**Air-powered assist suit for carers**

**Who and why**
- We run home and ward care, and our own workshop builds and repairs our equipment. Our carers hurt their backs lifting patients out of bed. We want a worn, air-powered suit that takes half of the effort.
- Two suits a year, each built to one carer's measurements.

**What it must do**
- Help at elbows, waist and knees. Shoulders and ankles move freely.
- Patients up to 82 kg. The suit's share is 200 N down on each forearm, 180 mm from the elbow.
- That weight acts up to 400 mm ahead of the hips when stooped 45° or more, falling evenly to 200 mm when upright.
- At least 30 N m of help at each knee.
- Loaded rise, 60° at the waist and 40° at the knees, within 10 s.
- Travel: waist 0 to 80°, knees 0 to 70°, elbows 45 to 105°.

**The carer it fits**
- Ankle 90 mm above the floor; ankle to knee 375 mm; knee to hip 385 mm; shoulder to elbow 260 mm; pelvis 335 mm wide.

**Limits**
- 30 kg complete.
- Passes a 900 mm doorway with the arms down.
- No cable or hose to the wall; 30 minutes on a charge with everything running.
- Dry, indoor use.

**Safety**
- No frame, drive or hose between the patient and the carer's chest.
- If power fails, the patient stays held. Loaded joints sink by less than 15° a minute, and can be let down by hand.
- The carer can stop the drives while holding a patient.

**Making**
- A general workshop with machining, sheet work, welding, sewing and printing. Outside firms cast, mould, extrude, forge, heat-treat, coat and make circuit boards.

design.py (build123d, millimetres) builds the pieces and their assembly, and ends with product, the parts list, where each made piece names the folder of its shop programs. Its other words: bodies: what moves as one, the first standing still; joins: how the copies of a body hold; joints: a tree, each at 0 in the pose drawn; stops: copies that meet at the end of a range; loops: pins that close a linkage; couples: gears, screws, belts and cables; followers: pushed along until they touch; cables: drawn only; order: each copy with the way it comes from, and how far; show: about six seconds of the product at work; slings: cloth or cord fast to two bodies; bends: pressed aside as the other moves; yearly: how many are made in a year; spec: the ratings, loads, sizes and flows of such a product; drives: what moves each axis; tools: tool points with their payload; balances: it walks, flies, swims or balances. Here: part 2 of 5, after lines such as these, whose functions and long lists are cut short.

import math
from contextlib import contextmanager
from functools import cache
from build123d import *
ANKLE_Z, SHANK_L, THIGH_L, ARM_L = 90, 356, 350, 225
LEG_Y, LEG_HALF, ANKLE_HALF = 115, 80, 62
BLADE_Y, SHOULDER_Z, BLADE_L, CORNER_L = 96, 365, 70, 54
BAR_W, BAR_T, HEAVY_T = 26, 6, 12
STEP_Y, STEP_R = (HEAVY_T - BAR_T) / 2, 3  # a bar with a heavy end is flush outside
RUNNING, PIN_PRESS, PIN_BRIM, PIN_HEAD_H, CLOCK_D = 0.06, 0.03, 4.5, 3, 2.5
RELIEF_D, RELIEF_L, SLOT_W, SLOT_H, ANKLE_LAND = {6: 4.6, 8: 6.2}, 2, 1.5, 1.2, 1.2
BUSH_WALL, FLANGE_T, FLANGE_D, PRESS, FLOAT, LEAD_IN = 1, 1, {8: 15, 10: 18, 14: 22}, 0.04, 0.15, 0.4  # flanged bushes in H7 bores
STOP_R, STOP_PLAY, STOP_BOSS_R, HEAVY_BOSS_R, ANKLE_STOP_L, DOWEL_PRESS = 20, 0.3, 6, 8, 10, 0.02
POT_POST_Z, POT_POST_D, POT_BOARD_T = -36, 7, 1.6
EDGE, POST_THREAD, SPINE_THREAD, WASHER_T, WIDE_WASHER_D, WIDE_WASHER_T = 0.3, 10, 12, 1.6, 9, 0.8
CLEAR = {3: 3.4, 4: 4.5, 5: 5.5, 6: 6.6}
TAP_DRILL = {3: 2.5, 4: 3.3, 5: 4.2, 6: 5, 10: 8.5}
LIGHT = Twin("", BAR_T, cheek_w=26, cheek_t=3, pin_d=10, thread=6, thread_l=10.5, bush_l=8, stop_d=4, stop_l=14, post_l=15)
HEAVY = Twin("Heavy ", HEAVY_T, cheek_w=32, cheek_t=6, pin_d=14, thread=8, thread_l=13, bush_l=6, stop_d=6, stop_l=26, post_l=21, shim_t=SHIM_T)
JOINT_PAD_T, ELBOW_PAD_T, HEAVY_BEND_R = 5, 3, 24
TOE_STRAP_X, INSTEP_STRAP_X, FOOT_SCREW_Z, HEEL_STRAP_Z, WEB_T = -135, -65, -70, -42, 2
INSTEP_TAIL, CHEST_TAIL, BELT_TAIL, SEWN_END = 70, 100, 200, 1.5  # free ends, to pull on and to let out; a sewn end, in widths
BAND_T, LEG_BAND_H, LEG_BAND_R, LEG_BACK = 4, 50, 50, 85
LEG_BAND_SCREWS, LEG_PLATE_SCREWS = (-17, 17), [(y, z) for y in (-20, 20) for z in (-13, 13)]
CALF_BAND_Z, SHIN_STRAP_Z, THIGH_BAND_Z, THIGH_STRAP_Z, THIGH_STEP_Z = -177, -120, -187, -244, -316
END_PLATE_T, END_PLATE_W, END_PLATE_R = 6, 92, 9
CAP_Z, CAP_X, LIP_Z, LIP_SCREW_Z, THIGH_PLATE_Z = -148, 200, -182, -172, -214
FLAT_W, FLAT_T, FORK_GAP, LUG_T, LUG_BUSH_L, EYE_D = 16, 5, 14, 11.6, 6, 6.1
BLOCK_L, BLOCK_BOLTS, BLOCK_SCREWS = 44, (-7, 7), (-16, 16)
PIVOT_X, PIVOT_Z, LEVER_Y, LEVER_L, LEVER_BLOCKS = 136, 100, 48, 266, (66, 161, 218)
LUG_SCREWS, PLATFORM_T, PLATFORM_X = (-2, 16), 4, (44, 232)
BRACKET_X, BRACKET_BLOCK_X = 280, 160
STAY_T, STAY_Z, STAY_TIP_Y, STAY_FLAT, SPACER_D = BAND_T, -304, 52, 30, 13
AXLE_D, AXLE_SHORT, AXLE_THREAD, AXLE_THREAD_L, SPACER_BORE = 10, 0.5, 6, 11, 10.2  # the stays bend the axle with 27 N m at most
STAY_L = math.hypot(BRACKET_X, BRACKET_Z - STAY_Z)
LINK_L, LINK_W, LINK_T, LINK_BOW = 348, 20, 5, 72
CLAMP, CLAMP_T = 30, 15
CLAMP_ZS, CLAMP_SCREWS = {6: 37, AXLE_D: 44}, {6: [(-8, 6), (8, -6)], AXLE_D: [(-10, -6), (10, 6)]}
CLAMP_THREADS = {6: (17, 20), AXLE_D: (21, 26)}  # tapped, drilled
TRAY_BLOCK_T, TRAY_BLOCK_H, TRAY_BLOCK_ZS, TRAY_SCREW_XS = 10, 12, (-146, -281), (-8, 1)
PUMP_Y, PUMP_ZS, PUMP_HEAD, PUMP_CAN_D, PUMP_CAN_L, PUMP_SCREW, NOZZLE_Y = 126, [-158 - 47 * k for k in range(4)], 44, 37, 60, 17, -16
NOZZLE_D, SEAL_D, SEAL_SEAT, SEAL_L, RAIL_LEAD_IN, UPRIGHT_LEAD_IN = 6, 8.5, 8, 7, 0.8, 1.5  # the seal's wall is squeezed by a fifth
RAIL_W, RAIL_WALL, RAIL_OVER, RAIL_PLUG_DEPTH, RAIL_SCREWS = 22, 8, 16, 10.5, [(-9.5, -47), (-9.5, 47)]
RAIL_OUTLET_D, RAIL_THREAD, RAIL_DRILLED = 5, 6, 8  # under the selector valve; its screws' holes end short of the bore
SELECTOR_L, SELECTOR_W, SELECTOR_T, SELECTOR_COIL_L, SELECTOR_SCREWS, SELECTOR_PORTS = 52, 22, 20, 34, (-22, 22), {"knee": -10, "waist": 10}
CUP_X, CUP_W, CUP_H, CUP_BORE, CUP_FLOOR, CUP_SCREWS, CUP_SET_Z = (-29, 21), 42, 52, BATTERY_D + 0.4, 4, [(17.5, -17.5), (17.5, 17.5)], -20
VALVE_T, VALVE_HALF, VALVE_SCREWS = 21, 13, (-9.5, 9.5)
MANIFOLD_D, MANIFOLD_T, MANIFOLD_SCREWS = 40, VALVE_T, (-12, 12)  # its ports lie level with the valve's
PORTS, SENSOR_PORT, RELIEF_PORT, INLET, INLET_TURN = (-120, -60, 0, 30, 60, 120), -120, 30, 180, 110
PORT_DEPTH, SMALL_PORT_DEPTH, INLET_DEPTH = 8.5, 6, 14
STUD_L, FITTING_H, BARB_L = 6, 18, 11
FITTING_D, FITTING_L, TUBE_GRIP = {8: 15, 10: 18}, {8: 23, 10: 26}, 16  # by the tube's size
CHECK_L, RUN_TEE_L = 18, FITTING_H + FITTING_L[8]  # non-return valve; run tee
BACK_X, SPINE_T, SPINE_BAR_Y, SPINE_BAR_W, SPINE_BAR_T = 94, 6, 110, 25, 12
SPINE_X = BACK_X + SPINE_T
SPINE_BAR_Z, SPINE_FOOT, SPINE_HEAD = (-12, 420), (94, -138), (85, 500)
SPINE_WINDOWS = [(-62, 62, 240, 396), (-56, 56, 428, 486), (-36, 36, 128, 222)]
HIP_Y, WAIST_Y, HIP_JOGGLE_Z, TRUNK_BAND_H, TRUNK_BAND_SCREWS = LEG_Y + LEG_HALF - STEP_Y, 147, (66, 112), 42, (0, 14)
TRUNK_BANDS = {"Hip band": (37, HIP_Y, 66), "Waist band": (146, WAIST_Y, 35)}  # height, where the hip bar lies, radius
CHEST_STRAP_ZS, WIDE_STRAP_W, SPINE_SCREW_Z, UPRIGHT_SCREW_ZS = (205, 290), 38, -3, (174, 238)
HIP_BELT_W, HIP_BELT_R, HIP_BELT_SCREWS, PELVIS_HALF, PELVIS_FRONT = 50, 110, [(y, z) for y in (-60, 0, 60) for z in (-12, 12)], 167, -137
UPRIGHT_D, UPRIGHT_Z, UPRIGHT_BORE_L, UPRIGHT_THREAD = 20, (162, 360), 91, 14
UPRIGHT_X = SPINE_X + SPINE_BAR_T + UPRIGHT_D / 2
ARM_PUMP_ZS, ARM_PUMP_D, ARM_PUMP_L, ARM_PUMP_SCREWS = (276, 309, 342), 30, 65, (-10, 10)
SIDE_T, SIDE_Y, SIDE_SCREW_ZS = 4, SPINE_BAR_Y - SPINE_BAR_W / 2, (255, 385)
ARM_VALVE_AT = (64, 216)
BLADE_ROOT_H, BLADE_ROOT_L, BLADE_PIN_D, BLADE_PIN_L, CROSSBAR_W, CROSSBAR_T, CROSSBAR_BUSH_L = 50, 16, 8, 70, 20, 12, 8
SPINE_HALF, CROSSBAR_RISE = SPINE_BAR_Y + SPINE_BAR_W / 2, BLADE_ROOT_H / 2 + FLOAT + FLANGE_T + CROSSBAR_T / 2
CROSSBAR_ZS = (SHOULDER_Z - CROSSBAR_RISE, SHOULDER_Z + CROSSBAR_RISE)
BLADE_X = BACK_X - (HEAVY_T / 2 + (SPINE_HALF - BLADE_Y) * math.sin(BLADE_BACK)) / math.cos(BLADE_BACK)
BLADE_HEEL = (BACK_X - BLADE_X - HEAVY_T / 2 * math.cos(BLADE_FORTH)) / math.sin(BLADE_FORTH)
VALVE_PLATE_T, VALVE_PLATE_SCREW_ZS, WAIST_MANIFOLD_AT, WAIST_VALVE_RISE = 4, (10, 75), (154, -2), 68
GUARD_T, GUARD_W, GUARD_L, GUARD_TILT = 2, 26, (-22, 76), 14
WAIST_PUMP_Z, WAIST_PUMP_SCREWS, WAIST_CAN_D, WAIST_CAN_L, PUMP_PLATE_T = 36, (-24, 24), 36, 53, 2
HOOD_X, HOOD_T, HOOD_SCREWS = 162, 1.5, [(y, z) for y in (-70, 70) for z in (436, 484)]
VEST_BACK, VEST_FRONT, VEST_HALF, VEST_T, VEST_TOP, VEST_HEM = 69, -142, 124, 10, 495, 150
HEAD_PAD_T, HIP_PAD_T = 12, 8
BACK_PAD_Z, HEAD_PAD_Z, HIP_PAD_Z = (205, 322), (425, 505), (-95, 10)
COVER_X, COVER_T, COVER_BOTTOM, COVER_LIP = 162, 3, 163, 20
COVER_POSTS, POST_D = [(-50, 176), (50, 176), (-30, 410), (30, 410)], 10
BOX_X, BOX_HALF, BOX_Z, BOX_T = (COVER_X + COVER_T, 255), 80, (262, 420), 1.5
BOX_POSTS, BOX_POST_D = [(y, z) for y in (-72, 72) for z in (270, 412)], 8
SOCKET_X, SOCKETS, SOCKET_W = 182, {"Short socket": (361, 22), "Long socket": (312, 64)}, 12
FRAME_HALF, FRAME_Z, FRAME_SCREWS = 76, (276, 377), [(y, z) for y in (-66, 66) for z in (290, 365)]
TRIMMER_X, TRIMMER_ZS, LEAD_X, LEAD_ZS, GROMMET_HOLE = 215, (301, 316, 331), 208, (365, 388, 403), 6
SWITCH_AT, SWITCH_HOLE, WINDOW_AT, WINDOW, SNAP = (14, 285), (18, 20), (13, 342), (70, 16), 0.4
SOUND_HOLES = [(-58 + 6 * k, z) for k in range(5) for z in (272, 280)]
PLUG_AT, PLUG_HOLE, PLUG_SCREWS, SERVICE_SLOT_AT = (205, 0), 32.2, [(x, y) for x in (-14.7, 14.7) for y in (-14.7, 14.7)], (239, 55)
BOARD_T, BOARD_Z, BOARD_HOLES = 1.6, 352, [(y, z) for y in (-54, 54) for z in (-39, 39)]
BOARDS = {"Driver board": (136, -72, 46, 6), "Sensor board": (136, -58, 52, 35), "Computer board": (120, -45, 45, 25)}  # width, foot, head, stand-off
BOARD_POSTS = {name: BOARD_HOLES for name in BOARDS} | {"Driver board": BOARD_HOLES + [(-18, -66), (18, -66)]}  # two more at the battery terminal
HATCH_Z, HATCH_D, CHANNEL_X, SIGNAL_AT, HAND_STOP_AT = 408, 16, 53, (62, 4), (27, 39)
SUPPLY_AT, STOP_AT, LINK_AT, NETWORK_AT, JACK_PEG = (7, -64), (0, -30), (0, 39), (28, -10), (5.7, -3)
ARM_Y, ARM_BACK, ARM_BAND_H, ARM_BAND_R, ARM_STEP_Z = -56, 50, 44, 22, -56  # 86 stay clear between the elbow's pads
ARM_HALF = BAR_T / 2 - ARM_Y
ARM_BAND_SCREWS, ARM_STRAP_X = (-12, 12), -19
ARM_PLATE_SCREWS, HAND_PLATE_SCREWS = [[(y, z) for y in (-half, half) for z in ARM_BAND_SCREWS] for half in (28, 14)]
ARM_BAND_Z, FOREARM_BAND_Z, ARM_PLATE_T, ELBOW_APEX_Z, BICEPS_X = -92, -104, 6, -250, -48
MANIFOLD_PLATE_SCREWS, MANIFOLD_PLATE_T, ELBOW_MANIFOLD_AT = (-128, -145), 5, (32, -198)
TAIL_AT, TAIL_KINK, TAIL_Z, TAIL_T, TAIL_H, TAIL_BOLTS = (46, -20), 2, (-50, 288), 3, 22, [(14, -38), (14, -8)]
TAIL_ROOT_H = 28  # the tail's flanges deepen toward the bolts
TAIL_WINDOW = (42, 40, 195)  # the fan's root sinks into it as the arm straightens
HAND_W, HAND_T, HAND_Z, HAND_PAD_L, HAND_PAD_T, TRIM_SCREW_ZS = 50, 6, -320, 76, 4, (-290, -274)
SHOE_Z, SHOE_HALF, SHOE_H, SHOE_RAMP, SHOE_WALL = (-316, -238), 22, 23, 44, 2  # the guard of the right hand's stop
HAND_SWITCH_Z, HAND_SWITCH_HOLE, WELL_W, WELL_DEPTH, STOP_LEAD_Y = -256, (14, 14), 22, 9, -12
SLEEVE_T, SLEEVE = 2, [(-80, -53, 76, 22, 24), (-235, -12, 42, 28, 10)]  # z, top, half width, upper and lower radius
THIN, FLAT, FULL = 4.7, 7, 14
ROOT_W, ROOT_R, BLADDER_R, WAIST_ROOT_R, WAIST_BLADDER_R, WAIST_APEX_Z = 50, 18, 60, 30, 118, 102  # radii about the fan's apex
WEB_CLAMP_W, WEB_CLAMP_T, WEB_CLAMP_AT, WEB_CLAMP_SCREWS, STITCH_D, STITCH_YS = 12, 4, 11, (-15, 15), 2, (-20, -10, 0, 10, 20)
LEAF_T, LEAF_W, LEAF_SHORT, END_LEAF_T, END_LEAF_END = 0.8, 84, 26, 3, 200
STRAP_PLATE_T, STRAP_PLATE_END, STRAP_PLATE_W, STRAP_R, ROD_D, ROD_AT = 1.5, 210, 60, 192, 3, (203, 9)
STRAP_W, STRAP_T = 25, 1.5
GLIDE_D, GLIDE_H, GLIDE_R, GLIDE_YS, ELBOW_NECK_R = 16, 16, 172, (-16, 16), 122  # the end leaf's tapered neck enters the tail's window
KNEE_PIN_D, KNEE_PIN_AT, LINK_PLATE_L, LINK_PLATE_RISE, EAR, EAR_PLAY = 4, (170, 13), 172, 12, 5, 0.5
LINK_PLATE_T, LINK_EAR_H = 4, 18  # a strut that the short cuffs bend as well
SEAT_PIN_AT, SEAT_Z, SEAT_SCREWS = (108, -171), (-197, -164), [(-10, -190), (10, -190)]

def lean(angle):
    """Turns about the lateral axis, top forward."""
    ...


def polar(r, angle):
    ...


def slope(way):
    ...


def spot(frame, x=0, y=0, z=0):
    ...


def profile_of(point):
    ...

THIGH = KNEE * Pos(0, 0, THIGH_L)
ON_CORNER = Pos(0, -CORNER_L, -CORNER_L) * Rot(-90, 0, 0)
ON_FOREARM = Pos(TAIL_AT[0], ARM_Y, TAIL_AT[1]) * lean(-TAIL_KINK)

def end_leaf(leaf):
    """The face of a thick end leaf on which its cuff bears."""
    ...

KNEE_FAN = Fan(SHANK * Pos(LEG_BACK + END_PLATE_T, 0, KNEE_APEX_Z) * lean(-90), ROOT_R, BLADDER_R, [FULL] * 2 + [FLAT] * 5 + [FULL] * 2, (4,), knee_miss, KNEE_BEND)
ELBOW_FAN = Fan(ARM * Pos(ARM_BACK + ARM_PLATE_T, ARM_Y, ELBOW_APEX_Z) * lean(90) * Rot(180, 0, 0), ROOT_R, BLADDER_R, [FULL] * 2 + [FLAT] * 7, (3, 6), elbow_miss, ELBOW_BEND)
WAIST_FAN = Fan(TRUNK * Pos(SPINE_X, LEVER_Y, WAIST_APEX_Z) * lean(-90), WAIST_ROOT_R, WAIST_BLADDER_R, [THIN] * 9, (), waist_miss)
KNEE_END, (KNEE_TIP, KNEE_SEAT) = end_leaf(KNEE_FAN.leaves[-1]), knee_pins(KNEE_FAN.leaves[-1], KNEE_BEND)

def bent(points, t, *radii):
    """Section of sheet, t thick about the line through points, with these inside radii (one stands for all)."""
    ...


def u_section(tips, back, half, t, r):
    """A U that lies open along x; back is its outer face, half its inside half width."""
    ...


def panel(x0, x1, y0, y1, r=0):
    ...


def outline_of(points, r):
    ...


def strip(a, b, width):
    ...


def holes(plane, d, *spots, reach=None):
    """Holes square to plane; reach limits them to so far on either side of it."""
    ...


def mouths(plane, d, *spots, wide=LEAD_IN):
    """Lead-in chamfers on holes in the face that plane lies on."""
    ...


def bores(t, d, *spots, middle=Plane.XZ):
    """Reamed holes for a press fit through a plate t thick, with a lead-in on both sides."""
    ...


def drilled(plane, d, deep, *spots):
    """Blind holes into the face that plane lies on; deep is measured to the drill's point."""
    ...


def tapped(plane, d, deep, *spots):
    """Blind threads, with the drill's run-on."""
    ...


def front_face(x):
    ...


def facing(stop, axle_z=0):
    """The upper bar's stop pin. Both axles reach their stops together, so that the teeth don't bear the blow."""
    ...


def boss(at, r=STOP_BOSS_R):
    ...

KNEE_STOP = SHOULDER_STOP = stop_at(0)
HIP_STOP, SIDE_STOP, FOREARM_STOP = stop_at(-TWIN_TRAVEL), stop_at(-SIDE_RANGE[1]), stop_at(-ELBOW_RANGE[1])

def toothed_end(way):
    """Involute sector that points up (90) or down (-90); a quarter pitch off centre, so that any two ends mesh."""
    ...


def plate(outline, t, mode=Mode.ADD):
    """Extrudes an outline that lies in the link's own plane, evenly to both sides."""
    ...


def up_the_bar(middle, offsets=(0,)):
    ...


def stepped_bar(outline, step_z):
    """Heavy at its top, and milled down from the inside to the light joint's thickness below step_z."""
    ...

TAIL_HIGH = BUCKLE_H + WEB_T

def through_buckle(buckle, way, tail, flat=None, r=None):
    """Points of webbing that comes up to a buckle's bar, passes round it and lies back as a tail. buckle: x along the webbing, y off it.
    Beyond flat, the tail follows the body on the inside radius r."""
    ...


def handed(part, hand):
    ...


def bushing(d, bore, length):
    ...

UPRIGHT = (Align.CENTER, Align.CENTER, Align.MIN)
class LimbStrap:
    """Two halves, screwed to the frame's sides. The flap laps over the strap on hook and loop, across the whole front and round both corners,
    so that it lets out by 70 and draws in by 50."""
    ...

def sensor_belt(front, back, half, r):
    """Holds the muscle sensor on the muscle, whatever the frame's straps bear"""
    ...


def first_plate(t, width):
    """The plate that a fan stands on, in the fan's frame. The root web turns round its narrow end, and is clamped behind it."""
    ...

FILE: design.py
def make_tray_block():
    """Stands the tray clear of the band and of the screws of strap and stay, so that it comes off by itself"""
    with BuildPart() as part:
        Box(BAR_W, TRAY_BLOCK_T, TRAY_BLOCK_H)
        holes(Plane.XZ, CLEAR[4], *[(x, 0) for x in TRAY_SCREW_XS])
    return part.part


def make_battery_cup():
    with BuildPart() as part:
        extrude(panel(*CUP_X, -CUP_W / 2, CUP_W / 2), amount=-CUP_H)
        holes(Plane.XY, CUP_BORE, (0, 0), reach=CUP_H - CUP_FLOOR)
        tapped(Plane.XY, 3, POST_THREAD, *CUP_SCREWS)
        holes(Plane.YZ.offset(CUP_X[0]), 4, (0, CUP_SET_Z), reach=13)
    return part.part


RAIL_L, RAIL_Z = PUMP_ZS[0] - PUMP_ZS[-1] + 2 * RAIL_OVER, (PUMP_ZS[0] + PUMP_ZS[-1]) / 2
RAIL_PORTS = [z - RAIL_Z for z in PUMP_ZS]


def make_air_rail():
    """Collects the air of four pumps, and is the base of the selector valve"""
    front = front_face(RAIL_WALL - RAIL_W)
    with BuildPart() as part:
        extrude(panel(RAIL_WALL - RAIL_W, RAIL_WALL, RAIL_WALL - RAIL_W, RAIL_WALL), amount=RAIL_L / 2, both=True)
        Hole(TAP_DRILL[10] / 2)
        for z in (-RAIL_L / 2, RAIL_L / 2):
            holes(Plane.XY.offset(z), 10, (0, 0), reach=RAIL_PLUG_DEPTH)
        holes(Plane.YZ.offset(RAIL_WALL), SEAL_SEAT, *up_the_bar(0, RAIL_PORTS), reach=RAIL_WALL)
        mouths(Plane.YZ.offset(RAIL_WALL), SEAL_SEAT, *up_the_bar(0, RAIL_PORTS), wide=RAIL_LEAD_IN)
        drilled(front, RAIL_OUTLET_D, INLET_DEPTH, (0, 0))
        holes(front, 3, *up_the_bar(0, SELECTOR_SCREWS), reach=RAIL_THREAD)
        drilled(front, TAP_DRILL[3], RAIL_DRILLED, *up_the_bar(0, SELECTOR_SCREWS))
        holes(Plane.XZ, CLEAR[3], *RAIL_SCREWS)
    return part.part


def make_manifold():
    """Seven ports meet in the middle: the inlet, the pressure sensor, the relief valve and four outlets."""
    with BuildPart() as part:
        Cylinder(MANIFOLD_D / 2, MANIFOLD_T, align=UPRIGHT)
        chamfer(part.edges().filter_by(GeomType.CIRCLE), EDGE)
        holes(Plane.XY, CLEAR[3], *[(0, y) for y in MANIFOLD_SCREWS])
        for angle in (*PORTS, INLET):
            mouth, d = Plane(port(angle)), 10 if angle == INLET else 5
            holes(mouth, d, (0, 0), reach=PORT_DEPTH if angle == INLET else SMALL_PORT_DEPTH)
            holes(mouth, TAP_DRILL[5], (0, 0), reach=MANIFOLD_D / 2)
        drilled(mouth, TAP_DRILL[10], INLET_DEPTH, (0, 0))
    return part.part


def port(angle):
    return Rot(0, 0, angle) * Pos(MANIFOLD_D / 2, 0, MANIFOLD_T / 2) * Rot(0, 90, 0)


# Waist linkage

def make_bar_block():
    with BuildPart() as part:
        Box(BLOCK_L, FORK_GAP, FLAT_W)
        holes(Plane.XZ, CLEAR[4], *[(x, 0) for x in BLOCK_BOLTS])
        holes(Plane.XY, CLEAR[4], *[(x, 0) for x in BLOCK_SCREWS])
    return part.part


def fork_bar(start, end, eye_d, eyes, blocks):
    with BuildPart() as part:
        plate(panel(start, end + FLAT_W / 2 + 1, -FLAT_W / 2, FLAT_W / 2, 2), FLAT_T)
        holes(Plane.XZ, eye_d, *[(x, 0) for x in eyes])
        holes(Plane.XZ, CLEAR[4], *[(x + b, 0) for x in blocks for b in BLOCK_BOLTS])
    return part.part


def make_lever_bar():
    return fork_bar(-FLAT_W / 2, LEVER_L, EYE_D, (0, LEVER_L), LEVER_BLOCKS)


def make_bracket_bar():
    return fork_bar(BRACKET_BLOCK_X - BLOCK_L / 2, BRACKET_X, AXLE_D, (BRACKET_X,), (BRACKET_BLOCK_X,))


def make_lever_lug():
    foot = SPINE_X - PIVOT_X
    with BuildPart() as part:
        with BuildSketch(Plane.XZ):
            Circle(10)
            Polygon((foot, -10), (0, -10), polar(10, 40), (foot + 24, 23), (foot, 23), align=None)
        extrude(amount=LUG_T / 2, both=True)
        bores(LUG_T, LIGHT.bore, (0, 0))
        tapped(front_face(foot), 5, SPINE_THREAD, *up_the_bar(0, LUG_SCREWS))
    return part.part


def make_platform():
    with BuildPart() as part:
        extrude(panel(*PLATFORM_X, -LEAF_W / 2, LEAF_W / 2, 8), amount=PLATFORM_T)
        holes(Plane.XY, 4, *[(x + s, 0) for x in LEVER_BLOCKS[:2] for s in BLOCK_SCREWS])
    return part.part


def make_pump_plate():
    with BuildPart() as part:
        plate(outline_of([(-18, -8), (18, -8), (31, 20), (31, 66), (-31, 66), (-31, 20)], 4), PUMP_PLATE_T)
        holes(Plane.XZ, WAIST_CAN_D + 1, (0, WAIST_PUMP_Z))
        holes(Plane.XZ, CLEAR[3], *[(x, WAIST_PUMP_Z) for x in WAIST_PUMP_SCREWS])
        holes(Plane.XZ, CLEAR[4], *[(x, 0) for x in BLOCK_BOLTS])
    return part.part


def make_stay():
    tip, root = STAY_TIP_Y + STAY_T / 2, LEG_HALF + (BAR_T + STAY_T) / 2
    with BuildPart() as part:
        extrude(bent([(0, tip), (STAY_FLAT, tip), (STAY_L - STAY_FLAT, root), (STAY_L, root)], STAY_T, 12), amount=FLAT_W / 2, both=True)
        with Locations((0, tip, 0), (STAY_L, root, 0)):
            Cylinder(FLAT_W / 2, STAY_T, rotation=(90, 0, 0))
        holes(Plane.XZ, EYE_D, (0, 0))
        holes(Plane.XZ, CLEAR[5], (STAY_L, 0))
    return part.part


SPACER_L = STAY_TIP_Y - FORK_GAP / 2 - FLAT_T


def make_stay_spacer():
    return bushing(SPACER_D, SPACER_BORE, SPACER_L)


AXLE_SHOULDER, AXLE_RELIEF = STAY_TIP_Y - AXLE_SHORT, STAY_TIP_Y + STAY_T - 0.5
AXLE_END = AXLE_RELIEF + AXLE_THREAD_L


def make_stay_axle():
    """Carries the rod end, both bracket bars and both stays. Its shoulders stop short of the stays, so that the M6 nuts clamp the spacers"""
    r, screw, neck = (AXLE_D - RUNNING) / 2, AXLE_THREAD / 2, RELIEF_D[AXLE_THREAD] / 2
    half = [(r, AXLE_SHOULDER - EDGE), (r - EDGE, AXLE_SHOULDER), (screw, AXLE_SHOULDER), (screw, AXLE_RELIEF), (neck, AXLE_RELIEF), (neck, AXLE_RELIEF + RELIEF_L),
            (screw, AXLE_RELIEF + RELIEF_L), (screw, AXLE_END - 1), (screw - 1, AXLE_END), (0, AXLE_END)]
    with BuildPart() as part:
        with BuildSketch(Plane.XZ):
            Polygon(*[(x, -z) for x, z in half[::-1]], *half, align=None)
        revolve(axis=Axis.Z)
    return part.part


CLAMPS = {6: Pos(0, 0, -CLAMP_ZS[6]), AXLE_D: Pos(0, 0, CLAMP_ZS[AXLE_D] - LINK_L) * lean(180)}


def make_curved_link():
    ends = [profile_of(at.position) for at in CLAMPS.values()]
    with BuildPart() as part:
        with BuildSketch(Plane.XZ):
            with BuildLine(mode=Mode.PRIVATE) as bow:
                ThreePointArc(ends[0], (LINK_BOW, -LINK_L / 2), ends[1])
            SlotArc(bow.line.edge(), LINK_W)
            with Locations(*ends):
                RectangleRounded(CLAMP, CLAMP - 2, 4)
        extrude(amount=LINK_T / 2, both=True)
        holes(Plane.XZ, 5, *[profile_of(spot(at, x, 0, z)) for size, at in CLAMPS.items() for x, z in CLAMP_SCREWS[size]])
    return part.part


def link_block(size):
    top, (thread, deep) = Plane.XY.offset(CLAMP / 2), CLAMP_THREADS[size]
    with BuildPart() as part:
        Box(CLAMP, CLAMP_T, CLAMP)
        holes(Plane.XZ, CLEAR[5], *CLAMP_SCREWS[size])
        holes(top, size, (0, 0), reach=thread)
        drilled(top, TAP_DRILL[size], deep, (0, 0))
    return part.part


def make_link_block():
    return link_block(6)


def make_lower_link_block():
    return link_block(AXLE_D)


# Trunk

BAND_SCREWS = [(y, z + dz) for z, y, _ in TRUNK_BANDS.values() for dz in TRUNK_BAND_SCREWS]
SPINE_TAPPED_ZS = [*[z for _, z in BAND_SCREWS], *CHEST_STRAP_ZS, SPINE_SCREW_Z]
WAIST_CLAMP_Z = WAIST_APEX_Z - WAIST_ROOT_R + WEB_CLAMP_AT


def hip_bar(hand):
    step, top = WAIST_Y - HIP_Y, BAND_SCREWS[-1][1]
    with BuildPart() as part:
        extrude(Plane.YZ * bent([(0, 0), (0, HIP_JOGGLE_Z[0]), (step, HIP_JOGGLE_Z[1]), (step, top)], HEAVY_T, HEAVY_BEND_R), amount=BAR_W / 2, both=True)
        plate(toothed_end(-90) + boss(facing(HIP_STOP), HEAVY_BOSS_R), HEAVY_T)
        with Locations((0, step, top)):
            Cylinder(BAR_W / 2, HEAVY_T, rotation=(90, 0, 0))
        bores(HEAVY_T, HEAVY.bore, (0, 0))
        holes(Plane.XZ, HEAVY.stop_hole, facing(HIP_STOP))
        holes(Plane.XZ, 5, *[(0, z) for _, z in BAND_SCREWS])
    return handed(part.part, hand)


def make_right_hip_bar():
    return hip_bar(1)


def make_left_hip_bar():
    return hip_bar(-1)


def trunk_band(name):
    high, y, r = TRUNK_BANDS[name]
    with BuildPart() as part:
        extrude(u_section(-BAR_W / 2, BACK_X, y + HEAVY_T / 2, BAND_T, r), amount=TRUNK_BAND_H / 2, both=True)
        holes(Plane.XZ, CLEAR[5], *up_the_bar(0, TRUNK_BAND_SCREWS))
        if name == "Hip band":
            holes(Plane.XZ, 2 * HEAVY.sweep, (0, -high))  # room for the hip's cheeks
            holes(Plane.YZ, 3, *HIP_BELT_SCREWS)
        holes(Plane.YZ, CLEAR[5], *both_sides([(SPINE_BAR_Y, z) for z in TRUNK_BAND_SCREWS]))
    return part.part


def make_hip_band():
    return trunk_band("Hip band")


def make_waist_band():
    return trunk_band("Waist band")


def both_sides(spots):
    return [(k * y, z) for y, z in spots for k in (-1, 1)]


def make_spine_plate():
    """Both waist fans press on its foot, which widens without a notch to the ends of the spine bars"""
    half = [SPINE_FOOT, (SPINE_HALF, SPINE_BAR_Z[0]), (SPINE_HALF, SPINE_BAR_Z[1]), (SPINE_HEAD[0], SPINE_BAR_Z[1]), SPINE_HEAD]
    with BuildPart() as part:
        with BuildSketch(Plane.YZ):
            add(outline_of(half + [(-y, z) for y, z in half[::-1]], 5))
            for window in SPINE_WINDOWS:
                add(panel(*window, 12), mode=Mode.SUBTRACT)
        extrude(amount=SPINE_T)
        holes(Plane.YZ, CLEAR[6], *both_sides([(SPINE_BAR_Y, z) for z in CROSSBAR_ZS]))
        holes(Plane.YZ, CLEAR[5], *both_sides([(SPINE_BAR_Y, z) for z in (*SPINE_TAPPED_ZS, *UPRIGHT_SCREW_ZS)] + [(LEVER_Y, PIVOT_Z + z) for z in LUG_SCREWS]))
        holes(Plane.YZ, CLEAR[4], *COVER_POSTS, *both_sides([(LEVER_Y + y, WAIST_CLAMP_Z) for y in WEB_CLAMP_SCREWS]))
        holes(Plane.YZ, 3, *HOOD_SCREWS, *both_sides([(ARM_VALVE_AT[0] + y, ARM_VALVE_AT[1]) for y in VALVE_SCREWS]))
    return part.part


def make_spine_bar():
    with BuildPart() as part:
        extrude(Plane.YZ * panel(-SPINE_BAR_W / 2, SPINE_BAR_W / 2, *SPINE_BAR_Z), amount=SPINE_BAR_T)
        holes(Plane.YZ, 5, *up_the_bar(0, SPINE_TAPPED_ZS))
        holes(Plane.YZ, 6, *up_the_bar(0, CROSSBAR_ZS))
        holes(Plane.YZ, CLEAR[5], *up_the_bar(0, UPRIGHT_SCREW_ZS))
        holes(Plane.XZ, CLEAR[4], *[(SPINE_BAR_T / 2, z) for z in (*SIDE_SCREW_ZS, *VALVE_PLATE_SCREW_ZS)])
    return part.part


def upright(hand):
    """Round upright of the back frame; its bore collects the air of the arm's pumps."""
    with BuildPart() as part:
        with Locations((0, 0, UPRIGHT_Z[0])):
            Cylinder(UPRIGHT_D / 2, UPRIGHT_Z[1] - UPRIGHT_Z[0], align=UPRIGHT)
        drilled(Plane.XY.offset(UPRIGHT_Z[1]), TAP_DRILL[10], UPRIGHT_BORE_L, (0, 0))
        holes(Plane.XY.offset(UPRIGHT_Z[1]), 10, (0, 0), reach=PORT_DEPTH)
        holes(Plane.XZ.offset(UPRIGHT_D / 2), SEAL_SEAT, *up_the_bar(0, ARM_PUMP_ZS), reach=UPRIGHT_D / 2)
        mouths(Plane.XZ.offset(UPRIGHT_D / 2), SEAL_SEAT, *up_the_bar(0, ARM_PUMP_ZS), wide=UPRIGHT_LEAD_IN)
        tapped(front_face(-UPRIGHT_D / 2), 5, UPRIGHT_THREAD, *up_the_bar(0, UPRIGHT_SCREW_ZS))
    return handed(part.part, hand)


def make_right_upright():
    return upright(1)


def make_left_upright():
    return upright(-1)

def make_side_plate():
    top = SPINE_BAR_Z[1]
    with BuildPart() as part:
        plate(outline_of([(SPINE_X, 245), (142, 245), (142, 368), (COVER_X + 6, 372), (COVER_X + 6, top), (SPINE_X, top)], 3), SIDE_T)
        holes(Plane.XZ, FITTING_D[10] + 2, (UPRIGHT_X, UPRIGHT_Z[1] + CHECK_L + FITTING_H))
        holes(Plane.XZ, 4, *[(SPINE_X + SPINE_BAR_T / 2, z) for z in SIDE_SCREW_ZS])
        holes(Plane.XZ, NOZZLE_D + 1, *[(UPRIGHT_X, z) for z in ARM_PUMP_ZS])
        holes(Plane.XZ, CLEAR[3], *[(UPRIGHT_X, z + dz) for z in ARM_PUMP_ZS for dz in ARM_PUMP_SCREWS])
    return part.part


WAIST_MANIFOLD = Pos(WAIST_MANIFOLD_AT[0], 0, WAIST_MANIFOLD_AT[1]) * lean(GUARD_TILT)
WAIST_VALVE = WAIST_MANIFOLD * Pos(0, 0, WAIST_VALVE_RISE)


def make_valve_plate():
    with BuildPart() as part:
        plate(outline_of([(SPINE_X, -6), (144, -22), (174, -14), (174, 18), (156, 48), (156, 84), (SPINE_X, 84)], 5), VALVE_PLATE_T)
        holes(Plane.XZ, 4, *[(SPINE_X + SPINE_BAR_T / 2, z) for z in VALVE_PLATE_SCREW_ZS])
        holes(Plane.XZ, 3, *[profile_of(spot(at, x)) for at, xs in ((WAIST_VALVE, VALVE_SCREWS), (WAIST_MANIFOLD, MANIFOLD_SCREWS)) for x in xs])
    return part.part


def make_hose_guard():
    with BuildPart() as part:
        extrude(bent([(GUARD_L[0], GUARD_T / 2), (GUARD_L[1], GUARD_T / 2), (GUARD_L[1], -22)], GUARD_T, 4), amount=GUARD_W / 2, both=True)
        fillet(part.edges().filter_by(Axis.Y).group_by(Axis.X)[0], 8)
        holes(Plane.XZ, CLEAR[3], *[(x, 0) for x in MANIFOLD_SCREWS])
    return part.part


def make_hood():
    y, x, foot = SPINE_HEAD[0] - HOOD_T / 2, SPINE_X + HOOD_T / 2, SPINE_BAR_Z[1] + 3
    half = [(x, 60), (x, y), (HOOD_X, y)]
    with BuildPart() as part:
        extrude(Plane.XY.offset(foot) * bent(half + [(a, -b) for a, b in half[::-1]], HOOD_T, 2), amount=SPINE_HEAD[1] - foot, dir=(0, 0, 1))
        with BuildSketch(Plane.XZ):
            Polygon((x + 4, SPINE_HEAD[1]), (HOOD_X - 4, 478), (HOOD_X + 2, 478), (HOOD_X + 2, SPINE_HEAD[1]), align=None)
        extrude(amount=SPINE_HEAD[0], both=True, mode=Mode.SUBTRACT)
        holes(Plane.YZ.offset(x), CLEAR[3], *HOOD_SCREWS, reach=HOOD_T)
    return part.part


def pad(half, zs, t, r=15):
    with BuildPart() as part:
        extrude(Plane.YZ * panel(-half, half, *zs, r), amount=-t)
    return part.part


def make_back_pad():
    return pad(80, BACK_PAD_Z, BACK_X - VEST_BACK)


def make_head_pad():
    return pad(80, HEAD_PAD_Z, HEAD_PAD_T, 4)


def make_hip_pad():
    with BuildPart() as part:
        extrude(Plane.XY.offset(HIP_PAD_Z[0]) * u_section(-130, BACK_X - BAND_T, PELVIS_HALF, HIP_PAD_T, 130), amount=HIP_PAD_Z[1] - HIP_PAD_Z[0], dir=(0, 0, 1))
    return part.part


def make_vest():
    back, front, top, r = VEST_BACK - VEST_T / 2, VEST_FRONT + VEST_T / 2, VEST_TOP - VEST_T / 2, 88
    neck = VEST_TOP - VEST_T - r
    with BuildPart() as part:
        plate(bent([(back, VEST_HEM), (back, top), (front, top), (front, VEST_HEM)], VEST_T, r), 2 * VEST_HALF)
        extrude(Plane.YZ * panel(-62, 62, neck - 25, VEST_TOP + 40, 20), amount=VEST_BACK, mode=Mode.SUBTRACT)
        extrude(Plane.YZ * outline_of([(-62, VEST_TOP + 40), (-62, neck - 10), (0, neck - 95), (62, neck - 10), (62, VEST_TOP + 40)], 8), amount=VEST_FRONT, mode=Mode.SUBTRACT)
        extrude(Plane.YZ * panel(-2.5, 2.5, VEST_HEM, neck), amount=VEST_FRONT, mode=Mode.SUBTRACT)  # it opens in front
    return part.part


def front_buckle(x):
    return Pos(x + WEB_T / 2, 0) * Rot(0, 0, 90)


def make_chest_strap():
    """One half; the other is the same, turned over."""
    x, y, front = BACK_X - WEB_T / 2, VEST_HALF + 2.5, VEST_FRONT - WEB_T
    with BuildPart() as part:
        path = [(x, SPINE_BAR_Y - 14), (x, y), (front + WEB_T / 2, y), *through_buckle(front_buckle(front), 1, CHEST_TAIL)]
        extrude(bent(path, WEB_T, 10, WEB_T, WEB_T, WEB_T), amount=WIDE_STRAP_W / 2, both=True)
        holes(Plane.YZ.offset(x), CLEAR[5], (SPINE_BAR_Y, 0), reach=WEB_T)
    return part.part


def make_hip_belt():
    """Draws the pelvis back into the hip band, onto the hip's axis."""
    x, y, buckle = BACK_X - BAND_T - WEB_T / 2, PELVIS_HALF + WEB_T / 2, front_buckle(PELVIS_FRONT)
    tail_r = HIP_BELT_R + TAIL_HIGH
    free, sewn = [[(x, way * y), (buckle.position.X, way * y), *through_buckle(buckle, way, tail, PELVIS_HALF - HIP_BELT_R, tail_r)] for way, tail in ((-1, BELT_TAIL), (1, SEWN_END * HIP_BELT_W))]
    radii = 95, HIP_BELT_R, WEB_T, WEB_T, tail_r
    with BuildPart() as part:
        extrude(bent(free[::-1] + sewn, WEB_T, *radii[::-1], *radii), amount=HIP_BELT_W / 2, both=True)
        holes(Plane.YZ.offset(x), CLEAR[3], *HIP_BELT_SCREWS, reach=WEB_T)
    return part.part


def make_back_sensor_belt():
    return sensor_belt(VEST_FRONT + VEST_T, VEST_BACK - VEST_T, VEST_HALF, 70)


# Control box

def make_back_cover():
    with BuildPart() as part:
        mid = COVER_T / 2
        plate(bent([(mid, BOX_Z[1]), (mid, COVER_BOTTOM + mid), (-COVER_LIP, COVER_BOTTOM + mid)], COVER_T, COVER_T), 2 * (BOX_HALF + 2))
        holes(Plane.YZ, CLEAR[4], *COVER_POSTS)
        holes(Plane.YZ, CLEAR[3], *BOX_POSTS)
        holes(Plane.YZ, 3, *[(y, BOARD_Z + z) for y, z in BOARD_POSTS["Driver board"]], *FRAME_SCREWS)
        holes(Plane.YZ, HATCH_D, (0, HATCH_Z))  # way for the arms' pump and valve leads
    return part.part


def make_socket_frame():
    """Carries the sockets behind the box's windows, so that they stay wired when the box is lifted off"""
    with BuildPart() as part:
        section = u_section(SOCKET_X + SOCKET_W, BOX_X[0], FRAME_HALF - BOX_T, BOX_T, BOX_T)
        extrude(Plane.XY.offset(FRAME_Z[0]) * section, amount=FRAME_Z[1] - FRAME_Z[0], dir=(0, 0, 1))
        extrude(Plane.YZ.offset(BOX_X[0]) * panel(-60, 60, FRAME_Z[0] - 10, FRAME_Z[1] - 20, 5), amount=BOX_T, mode=Mode.SUBTRACT)
        socket_windows(0)
        holes(Plane.YZ, CLEAR[3], *FRAME_SCREWS)
    return part.part


def socket_windows(play):
    for z, length in SOCKETS.values():
        plate(Pos(SOCKET_X, z) * panel(-SOCKET_W / 2 - play, SOCKET_W / 2 + play, -length / 2 - play, length / 2 + play), 2 * BOX_HALF, Mode.SUBTRACT)


COVER_POST_L, BOX_POST_L = COVER_X - SPINE_X, BOX_X[1] - BOX_X[0] - BOX_T


def post(d, length, thread, deep):
    with BuildPart() as part:
        Cylinder(d / 2, length, align=UPRIGHT)
        chamfer(part.edges().filter_by(GeomType.CIRCLE), EDGE)
        for z in (0, length):
            tapped(Plane((0, 0, z), z_dir=(0, 0, 1 if z else -1)), thread, deep, (0, 0))
    return part.part


def make_cover_post():
    return post(POST_D, COVER_POST_L, 4, SPINE_THREAD)


def make_box_post():
    return post(BOX_POST_D, BOX_POST_L, 3, POST_THREAD)


def make_control_box():
    turn, middle, half_h = 2 * BOX_T, sum(BOX_Z) / 2, (BOX_Z[1] - BOX_Z[0]) / 2
    wall_end, left = BOX_X[1] - turn - 1, Plane.XZ.offset(BOX_HALF)
    with BuildPart() as part:
        extrude(Plane.XY.offset(middle) * u_section(*BOX_X, BOX_HALF - BOX_T, BOX_T, BOX_T), amount=half_h - turn, both=True)
        plate(Pos(0, middle) * u_section(*BOX_X, half_h - BOX_T, BOX_T, BOX_T), 2 * (BOX_HALF - turn))
        for y in (-BOX_HALF, BOX_HALF - BOX_T):  # the sides close the corners
            extrude(Plane.XZ.offset(-y) * panel(BOX_X[0], wall_end, *BOX_Z), amount=-BOX_T)
        for z in (BOX_Z[0], BOX_Z[1] - BOX_T):
            extrude(Plane.XY.offset(z) * panel(BOX_X[0], wall_end, -BOX_HALF + BOX_T + 0.5, BOX_HALF - BOX_T - 0.5), amount=BOX_T)
        with BuildSketch(Plane.YZ.offset(BOX_X[1])):
            for at, size in ((WINDOW_AT, WINDOW), (SWITCH_AT, SWITCH_HOLE)):
                with Locations(at):
                    Rectangle(*size)
        extrude(amount=-BOX_T, mode=Mode.SUBTRACT)
        holes(Plane.YZ.offset(BOX_X[1]), CLEAR[3], *BOX_POSTS, reach=BOX_T)
        holes(Plane.YZ.offset(BOX_X[1]), 2, *SOUND_HOLES, reach=BOX_T)
        socket_windows(0.5)
        with BuildSketch(left):
            with Locations(*[(TRIMMER_X, z) for z in TRIMMER_ZS]):
                Rectangle(9, 9)
        extrude(amount=-BOX_T, mode=Mode.SUBTRACT)
        holes(left, GROMMET_HOLE, *[(LEAD_X, z) for z in LEAD_ZS], reach=BOX_T)
        floor = Plane.XY.offset(BOX_Z[0])
        holes(floor, PLUG_HOLE, PLUG_AT, reach=BOX_T)
        holes(floor, CLEAR[3], *[(PLUG_AT[0] + x, PLUG_AT[1] + y) for x, y in PLUG_SCREWS], reach=BOX_T)
        extrude(floor * Pos(SERVICE_SLOT_AT) * panel(-7, 7, -4, 4), amount=BOX_T, mode=Mode.SUBTRACT)
    return part.part


def board(name, *pegs):
    """Seen from the wearer's back: x to her right, y up."""
    width, foot, head, _ = BOARDS[name]
    with BuildPart() as part:
        extrude(panel(-width / 2, width / 2, foot, head), amount=BOARD_T)
        holes(Plane.XY, 3.2, *BOARD_POSTS[name], *pegs)
    return part.part


def make_driver_board():
    return board("Driver board")


def make_sensor_board():
    return board("Sensor board")


def make_computer_board():
    return board("Computer board", *[(NETWORK_AT[0] + k * JACK_PEG[0], NETWORK_AT[1] + JACK_PEG[1]) for k in (-1, 1)])  # for the pegs of the RJ45 jack


# Shoulder and arm

def make_crossbar():
    """Two of them carry the blades' pins, far enough apart to take the arms' tilt"""
    pivots = [(BLADE_X - BACK_X, k * BLADE_Y) for k in (-1, 1)]
    with BuildPart() as part:
        extrude(panel(-CROSSBAR_W, 0, -SPINE_HALF, SPINE_HALF), amount=CROSSBAR_T / 2, both=True)
        bores(CROSSBAR_T, BLADE_PIN_D + 2 * BUSH_WALL, *pivots, middle=Plane.XY)
        holes(Plane.YZ, CLEAR[6], *both_sides([(SPINE_BAR_Y, 0)]))
    return part.part


def make_blade_bar():
    root, neck, z = BLADE_ROOT_H / 2, BAR_W / 2, BLADE_L - BLADE_ROOT_L
    edge = [(neck, -4), (neck, z - (root - neck)), (root, z), (root, BLADE_L + BLADE_HEEL)]
    with BuildPart() as part:
        plate(outline_of(edge + [(-x, y) for x, y in edge[::-1]], 3) + toothed_end(-90) + boss(facing(SIDE_STOP)), HEAVY_T)
        bores(HEAVY_T, HEAVY.bore, (0, 0))
        holes(Plane.XZ, HEAVY.stop_hole, facing(SIDE_STOP))
        bores(BLADE_ROOT_H, BLADE_PIN_D - DOWEL_PRESS, (0, BLADE_L), middle=Plane.YZ)
    return part.part


def corner_bar(hand):
    front = Plane(ON_CORNER * Plane.XZ.location)
    with BuildPart() as part:
        extrude(Plane.YZ * bent([(0, 0), (0, -CORNER_L), (-CORNER_L, -CORNER_L)], HEAVY_T, HEAVY_BEND_R), amount=BAR_W / 2, both=True)
        plate(toothed_end(90) + boss(SIDE_STOP), HEAVY_T)
        extrude(front * toothed_end(-90), amount=HEAVY_T / 2, both=True)
        bores(HEAVY_T, HEAVY.bore, (0, 0))
        holes(Plane.XZ, HEAVY.stop_hole, SIDE_STOP)
        bores(HEAVY_T, HEAVY.bore, (0, 0), middle=front)
        holes(front, HEAVY.stop_hole, facing(SHOULDER_STOP))
    return handed(part.part, hand)


def make_right_corner_bar():
    return corner_bar(1)


def make_left_corner_bar():
    return corner_bar(-1)


ELBOW_STOP = facing(FOREARM_STOP, -ARM_L)


def upper_arm_bar(hand):
    with BuildPart() as part:
        stepped_bar(panel(-BAR_W / 2, BAR_W / 2, -ARM_L, 0) + toothed_end(90) + Pos(0, -ARM_L) * toothed_end(-90) + boss(SHOULDER_STOP, HEAVY_BOSS_R) + boss(ELBOW_STOP), ARM_STEP_Z)
        bores(HEAVY_T, HEAVY.bore, (0, 0), middle=Plane.XZ.offset(STEP_Y))
        bores(BAR_T, LIGHT.bore, (0, -ARM_L))
        holes(Plane.XZ, HEAVY.stop_hole, SHOULDER_STOP)
        holes(Plane.XZ, LIGHT.stop_hole, ELBOW_STOP)
        holes(Plane.XZ, 3, (0, POT_POST_Z))
        holes(Plane.XZ, 5, *up_the_bar(ARM_BAND_Z, ARM_BAND_SCREWS), *up_the_bar(0, MANIFOLD_PLATE_SCREWS))
    return handed(part.part, hand)


def make_right_upper_arm_bar():
    return upper_arm_bar(1)


def make_left_upper_arm_bar():
    return upper_arm_bar(-1)


def make_inner_arm_bar():
    """With the outer bar it takes the fan's push evenly, as at the knee"""
    with BuildPart() as part:
        plate(strip((0, ARM_BAND_Z + ARM_BAND_SCREWS[1]), (0, -ARM_L), BAR_W) + Pos(0, -ARM_L) * toothed_end(-90) + boss(ELBOW_STOP), BAR_T)
        bores(BAR_T, LIGHT.bore, (0, -ARM_L))
        holes(Plane.XZ, LIGHT.stop_hole, ELBOW_STOP)
        holes(Plane.XZ, 5, *up_the_bar(ARM_BAND_Z, ARM_BAND_SCREWS))
    return part.part


def make_forearm_bar():
    heel = [profile_of(spot(ON_FOREARM, TAIL_H, 0, z)) for z in (TAIL_Z[0], 4)]
    with BuildPart() as part:
        with BuildSketch(Plane.XZ):
            add(strip((0, 0), (0, FOREARM_BAND_Z + ARM_BAND_SCREWS[0]), BAR_W))
            add(toothed_end(90))
            add(boss(FOREARM_STOP))
            add(outline_of([(0, -10), (0, -70), *heel], 4))
        extrude(amount=BAR_T / 2, both=True)
        bores(BAR_T, LIGHT.bore, (0, 0))
        holes(Plane.XZ, LIGHT.stop_hole, FOREARM_STOP)
        holes(Plane.XZ, 3, (0, POT_POST_Z))
        holes(Plane.XZ, 5, *up_the_bar(FOREARM_BAND_Z, ARM_BAND_SCREWS))
        holes(Plane.XZ, CLEAR[5], *[profile_of(spot(ON_FOREARM, x, 0, z)) for x, z in TAIL_BOLTS])
    return part.part


def make_arm_band():
    with BuildPart() as part:
        extrude(u_section(ARM_STRAP_X - 7, ARM_BACK, ARM_HALF, BAND_T, ARM_BAND_R), amount=ARM_BAND_H / 2, both=True)
        holes(Plane.XZ, CLEAR[5], *up_the_bar(0, ARM_BAND_SCREWS))
        holes(Plane.XZ, 3, (ARM_STRAP_X, 0))
        holes(Plane.YZ, CLEAR[4], *ARM_PLATE_SCREWS, *HAND_PLATE_SCREWS)
    return part.part


ARM_STRAP = LimbStrap("Arm", ARM_STRAP_X + 9, BICEPS_X - WEB_T, ARM_HALF + BAND_T, WEB_T, 22, WIDE_STRAP_W, [(ARM_STRAP_X, 0)], 3)


def make_arm_strap():
    return ARM_STRAP.half(False)


def make_arm_flap():
    return ARM_STRAP.half(True)


def make_arm_sensor_belt():
    return sensor_belt(BICEPS_X - WEB_T, 38, 44, 26)


def make_arm_plate():
    with BuildPart() as part:
        first_plate(ARM_PLATE_T, LEAF_W)
        holes(Plane.XY, 4, *[(ARM_BAND_Z - ELBOW_APEX_Z + z, y) for y, z in ARM_PLATE_SCREWS])
    return part.part


def make_manifold_plate():
    x, z = ELBOW_MANIFOLD_AT
    with BuildPart() as part:
        top, edge = MANIFOLD_PLATE_SCREWS[0] + 12, BAR_W / 2
        plate(outline_of([(-edge, top), (-edge, z - 20), (x + 12, z - 20), (x + 12, z + 20), (edge, top)], 4), MANIFOLD_PLATE_T)
        holes(Plane.XZ, 2 * LIGHT.sweep, (0, -ARM_L))  # room for the elbow's cheeks
        holes(Plane.XZ, CLEAR[5], *up_the_bar(0, MANIFOLD_PLATE_SCREWS))
        holes(Plane.XZ, 3, *[(x, z + dz) for dz in MANIFOLD_SCREWS])
    return part.part


def make_forearm_tail():
    """Channel that reaches back past the elbow; the fan's glides press on its web."""
    with BuildPart() as part:
        section = u_section(TAIL_ROOT_H, 0, -ARM_Y - BAR_T / 2 - TAIL_T, TAIL_T, 4)
        extrude(Plane.XY.offset(TAIL_Z[0]) * section, amount=TAIL_Z[1] - TAIL_Z[0], dir=(0, 0, 1))
        with BuildSketch(Plane.XZ):
            Polygon((TAIL_ROOT_H, TAIL_Z[0]), (TAIL_ROOT_H, TAIL_Z[1]), (TAIL_H, TAIL_Z[1]), align=None)
        extrude(amount=ARM_HALF, both=True, mode=Mode.SUBTRACT)
        holes(Plane.XZ, CLEAR[5], *TAIL_BOLTS)
        extrude(Plane.YZ * panel(-TAIL_WINDOW[0], *TAIL_WINDOW, 6), amount=TAIL_T, mode=Mode.SUBTRACT)
    return part.part


def make_hand_plate():
    with BuildPart() as part:
        extrude(Plane.YZ * panel(-HAND_W / 2, HAND_W / 2, HAND_Z, FOREARM_BAND_Z + ARM_BAND_H / 2, 8), amount=HAND_T)
        holes(Plane.YZ, 4, *[(y, FOREARM_BAND_Z + z) for y, z in HAND_PLATE_SCREWS])
        holes(Plane.YZ, 3, *up_the_bar(0, TRIM_SCREW_ZS))
    return part.part


HAND_SWITCH = Plane((SHOE_H / 2, SHOE_HALF - WELL_DEPTH, HAND_SWITCH_Z), (1, 0, 0), (0, 1, 0))


def make_stop_guard():
    """A shoe under the right hand plate, whose ramp rides over the bedding. The stop lies 2 below the rim of a well in its outer side, at the thumb"""
    nose, heel = SHOE_Z
    with BuildPart() as part:
        with BuildSketch(Plane.XZ):
            Polygon((0, nose), (SHOE_WALL, nose), (SHOE_H, nose + SHOE_RAMP), (SHOE_H, heel - 5), (SHOE_H - 5, heel), (0, heel), align=None)
        extrude(amount=SHOE_HALF, both=True)
        fillet([edge for edge in part.edges() if edge.center().X > SHOE_WALL], 1.5)
        with BuildSketch(HAND_SWITCH):
            Rectangle(SHOE_H - 2 * SHOE_WALL, WELL_W)
        extrude(amount=WELL_DEPTH, mode=Mode.SUBTRACT)
        with BuildSketch(HAND_SWITCH):
            Rectangle(*HAND_SWITCH_HOLE)
        extrude(amount=-BOX_T, mode=Mode.SUBTRACT)
        room = panel(SHOE_WALL - SHOE_HALF, HAND_SWITCH.origin.Y - BOX_T, HAND_SWITCH_Z - WELL_W / 2, HAND_SWITCH_Z + WELL_W / 2, 1)
        extrude(Plane.YZ * room, amount=SHOE_H - SHOE_WALL, mode=Mode.SUBTRACT)
        extrude(Plane.YZ * panel(STOP_LEAD_Y - 2, STOP_LEAD_Y + 2, HAND_SWITCH_Z, heel), amount=6, mode=Mode.SUBTRACT)  # way for the lead
        holes(Plane.YZ, CLEAR[3], *up_the_bar(0, TRIM_SCREW_ZS))
        holes(Plane.YZ.offset(SHOE_H), 7, *up_the_bar(0, TRIM_SCREW_ZS), reach=SHOE_H - SHOE_WALL)
    return part.part


def make_hand_pad():
    return pad(HAND_W / 2, (HAND_Z, HAND_Z + HAND_PAD_L), HAND_PAD_T, 8)


def sleeve_form(grow, over=0):
    """The tapered room for the forearm, grown on all sides and run on past both ends."""
    under = ARM_BACK + HAND_T + grow
    with BuildPart() as form:
        for row, other in (SLEEVE, SLEEVE[::-1]):
            z, top, half, upper_r, lower_r = [a + (a - b) * over / abs(row[0] - other[0]) for a, b in zip(row, other)]
            with BuildSketch(Plane.XY.offset(z)) as section:
                add(panel(top - grow, under, -half - grow, half + grow))
                fillet(section.vertices().group_by(Axis.X)[0], upper_r + grow)
                fillet(section.vertices().group_by(Axis.X)[-1], lower_r + grow)
        loft(ruled=True)
    return form.part


def make_forearm_sleeve():
    with BuildPart() as part:
        add(sleeve_form(SLEEVE_T))
        add(sleeve_form(0, 2), mode=Mode.SUBTRACT)
    return part.part


# Cuff fans

def leaf_edge(fan):
    """Radius and half width of a leaf, from its root on the web to its broad face."""
    return [(fan.root_r, ROOT_W / 2), (fan.bladder_r, ROOT_W / 2), (fan.bladder_r + 36, LEAF_W / 2), (fan.reach - LEAF_SHORT, LEAF_W / 2)]


def sewn_plate(edge, z0, z1, r=2):
    """A plate that is even about its middle, with a row of stitch holes at its root."""
    extrude(Plane.XY.offset(z0) * outline_of(edge + [(x, -y) for x, y in edge[::-1]], r), amount=z1 - z0, dir=(0, 0, 1))
    holes(Plane.XY, STITCH_D, *[(edge[0][0] + 4.5, y) for y in STITCH_YS])


def ears(x0, x1, z0, high, half, t):
    """Both edges of a plate's neck, bent up; half: half the width over them."""
    extrude(Plane((x0, 0, z0), (0, 0, 1), (-1, 0, 0)) * u_section(high, 0, half - t, t, t), amount=x1 - x0, dir=(1, 0, 0))


def leaf(fan):
    with BuildPart() as part:
        sewn_plate(leaf_edge(fan), -LEAF_T / 2, LEAF_T / 2, 4)
    return part.part


def make_leaf():
    return leaf(KNEE_FAN)


def make_waist_leaf():
    return leaf(WAIST_FAN)


def make_strap_plate():
    """A long leaf, with two ears for the rod that guides the limit strap."""
    half, t, start = STRAP_PLATE_W / 2, STRAP_PLATE_T, STRAP_PLATE_END - 16
    with BuildPart() as part:
        sewn_plate(leaf_edge(KNEE_FAN) + [(start - 6, half - 2 * t - 2), (STRAP_PLATE_END, half - 2 * t - 2)], -t / 2, t / 2)
        ears(start, STRAP_PLATE_END, -t / 2, ROD_AT[1] + EAR, half, t)
        holes(Plane.XZ, ROD_D - DOWEL_PRESS, (ROD_AT[0], ROD_AT[1] - t / 2))
        holes(Plane.XY, CLEAR[3], (STRAP_R, 0))
    return part.part


def make_knee_end_leaf():
    half, t, (pin, high) = STRAP_PLATE_W / 2, END_LEAF_T, KNEE_PIN_AT
    with BuildPart() as part:
        sewn_plate(leaf_edge(KNEE_FAN)[:-1] + [(pin - 36, LEAF_W / 2), (pin - 16, half - 2 * t - 2), (END_LEAF_END, half - 2 * t - 2)], 0, t)
        ears(pin - 9, pin + 9, 0, high + EAR, half, t)
        holes(Plane.XZ, KNEE_PIN_D - DOWEL_PRESS, KNEE_PIN_AT)
        holes(Plane.XY, STITCH_D, *[(pin - 45, y) for y in STITCH_YS])
        holes(Plane.XY, CLEAR[3], (STRAP_R, 0))
    return part.part


def make_link_plate():
    """Its origin is on the pin of the end leaf, between whose ears it turns."""
    t, half, middle = LINK_PLATE_T, STRAP_PLATE_W / 2 - END_LEAF_T - EAR_PLAY, LINK_PLATE_L / 2
    quarter = [(middle + EAR, half - 2 * t - 2), (middle - 16, half - 2 * t - 2), (middle - 45, LEAF_W / 2 - 6)]
    edge = [(middle - x, y) for x, y in quarter] + [(middle + x, y) for x, y in quarter[::-1]]
    with BuildPart() as part:
        extrude(Plane.XY.offset(-LINK_PLATE_RISE) * outline_of(edge + [(x, -y) for x, y in edge[::-1]], 2), amount=t, dir=(0, 0, 1))
        for x in (-EAR, LINK_PLATE_L + EAR - 18):
            ears(x, x + 18, -LINK_PLATE_RISE, LINK_EAR_H, half, t)
        holes(Plane.XZ, KNEE_PIN_D + 0.1, (0, 0), (LINK_PLATE_L, 0))
        holes(Plane.XY, STITCH_D, *[(x, y) for x in (45, LINK_PLATE_L - 45) for y in STITCH_YS])
    return part.part


def make_link_seat():
    back = LEG_BACK + END_PLATE_T
    with BuildPart() as part:
        section = u_section(SEAT_PIN_AT[0] + EAR, back, STRAP_PLATE_W / 2 - END_LEAF_T, END_LEAF_T, END_LEAF_T)
        extrude(Plane.XY.offset(SEAT_Z[0]) * section, amount=SEAT_Z[1] - SEAT_Z[0], dir=(0, 0, 1))
        holes(Plane.XZ, KNEE_PIN_D - DOWEL_PRESS, SEAT_PIN_AT)
        holes(Plane.YZ.offset(back), CLEAR[4], *SEAT_SCREWS)
        holes(Plane.YZ.offset(back), CLEAR[5], *[(y, THIGH_BAND_Z + z) for y, z in LEG_PLATE_SCREWS if z > 0], reach=END_LEAF_T)  # room for the tips of the band's screws
    return part.part


def make_elbow_end_leaf():
    with BuildPart() as part:
        edge = [(ROOT_R, ROOT_W / 2), (ELBOW_NECK_R, LEAF_W / 2), leaf_edge(ELBOW_FAN)[-1], (END_LEAF_END, STRAP_W / 2 + 4)]
        sewn_plate(edge, 0, END_LEAF_T, 4)
        holes(Plane.XY, 4, *[(GLIDE_R, y) for y in GLIDE_YS])
        holes(Plane.XY, 3, (STRAP_R, 0))
    return part.part


def root_web(fan, behind=0):
    """50 mm webbing, in the frame of the first plate's face. It takes the hoop pull of the fan's root, 900 N at most.
    Its foot lies behind a first plate that is so thick, or else on its face"""
    r, arc = fan.root_r - STRAP_T / 2, sum(fan.angles) + (math.degrees(END_LEAF_T / fan.root_r) if behind else 2 * THIN)
    level, way = (-behind - STRAP_T / 2, 1) if behind else (STRAP_T / 2, -1)
    start = 0 if behind else 10  # on the face, the foot's bend takes the place of the arc's first degrees
    turn = Vector(polar(r / math.cos(math.radians((arc - start) / 2)), (arc + start) / 2)) - Vector(0, LEAF_T / 2)
    end = Vector(polar(r, arc)) + Vector(polar(1, arc + 90)) - Vector(0, LEAF_T / 2)
    foot = Vector(turn.X + (turn.Y - level) * math.tan(math.radians(start)), level)
    with BuildPart() as part:
        plate(bent([(fan.root_r + way * (WEB_CLAMP_AT + WEB_CLAMP_W / 2), level), foot, turn, end], STRAP_T, STRAP_T, fan.root_r - STRAP_T), ROOT_W)
        holes(Plane.XY.offset(level), CLEAR[4], *[(fan.root_r + way * WEB_CLAMP_AT, y) for y in WEB_CLAMP_SCREWS], reach=STRAP_T)
    return part.part


def make_knee_root_web():
    return root_web(KNEE_FAN, END_PLATE_T)


def make_elbow_root_web():
    return root_web(ELBOW_FAN, ARM_PLATE_T)


def make_waist_root_web():
    return root_web(WAIST_FAN)

def web_clamp(hole):
    with BuildPart() as part:
        extrude(panel(-WEB_CLAMP_W / 2, WEB_CLAMP_W / 2, -ROOT_W / 2, ROOT_W / 2, 2), amount=WEB_CLAMP_T)
        holes(Plane.XY, hole, *[(0, y) for y in WEB_CLAMP_SCREWS])
    return part.part


def make_web_clamp():
    return web_clamp(CLEAR[4])


def make_waist_web_clamp():
    return web_clamp(4)


def tab(plate_at, z, side):
    """Where a strap lies on the upper (1) or under (-1) face of a plate, at height z: x along the strap, z off the plate."""
    return plate_at * Pos(STRAP_R, 0, z) * Rot(0 if side > 0 else 180, 0, 0)


def strap_tab(fan, k, side):
    return tab(fan.leaves[fan.strap_plates[k]], side * STRAP_PLATE_T / 2, side)


# Limit straps: fan, the two tabs, how far the loop stands from the apex, its radius
ELBOW_END = end_leaf(ELBOW_FAN.leaves[-1])
LIMIT_STRAPS = {
    "Lower knee strap": (KNEE_FAN, tab(KNEE_FAN.face, 0, 1), strap_tab(KNEE_FAN, 0, -1), 265, 24),
    "Middle knee strap": (KNEE_FAN, strap_tab(KNEE_FAN, 0, 1), tab(KNEE_END, 0, -1), 244, 80),
    "Upper knee strap": (KNEE_FAN, tab(KNEE_END, END_LEAF_T, 1), THIGH * Pos(CAP_X, 0, LIP_SCREW_Z) * lean(-90), None, None),
    "Upper elbow strap": (ELBOW_FAN, tab(ELBOW_FAN.face, 0, 1), strap_tab(ELBOW_FAN, 0, -1), 282, 30),
    "Middle elbow strap": (ELBOW_FAN, strap_tab(ELBOW_FAN, 0, 1), strap_tab(ELBOW_FAN, 1, -1), 262, 14),
    "Lower elbow strap": (ELBOW_FAN, strap_tab(ELBOW_FAN, 1, 1), tab(ELBOW_END, 0, -1), 262, 10),
}


def limit_strap(name):
    fan, first, second, bulge, r = LIMIT_STRAPS[name]
    tabs = [fan.apex.inverse() * at * Pos(0, 0, STRAP_T / 2) for at in (first, second)]
    ends = [[profile_of(spot(at, x)) for x in (-6, lead)] for at, lead in zip(tabs, (32, 32) if bulge else (38, 10))]
    crown = [polar(bulge, sum(slope(at.position) for at in tabs) / 2)] if bulge else []
    with BuildPart() as part:
        plate(bent(ends[0] + crown + ends[1][::-1], STRAP_T, *((8, r, 8) if bulge else (8, 4))), STRAP_W)
        for at in tabs:
            holes(Plane(at), CLEAR[3], (0, 0), reach=STRAP_T)
    return part.part


def make_lower_knee_strap():
    return limit_strap("Lower knee strap")


def make_middle_knee_strap():
    return limit_strap("Middle knee strap")


def make_upper_knee_strap():
    return limit_strap("Upper knee strap")


def make_upper_elbow_strap():
    return limit_strap("Upper elbow strap")


def make_middle_elbow_strap():
    return limit_strap("Middle elbow strap")
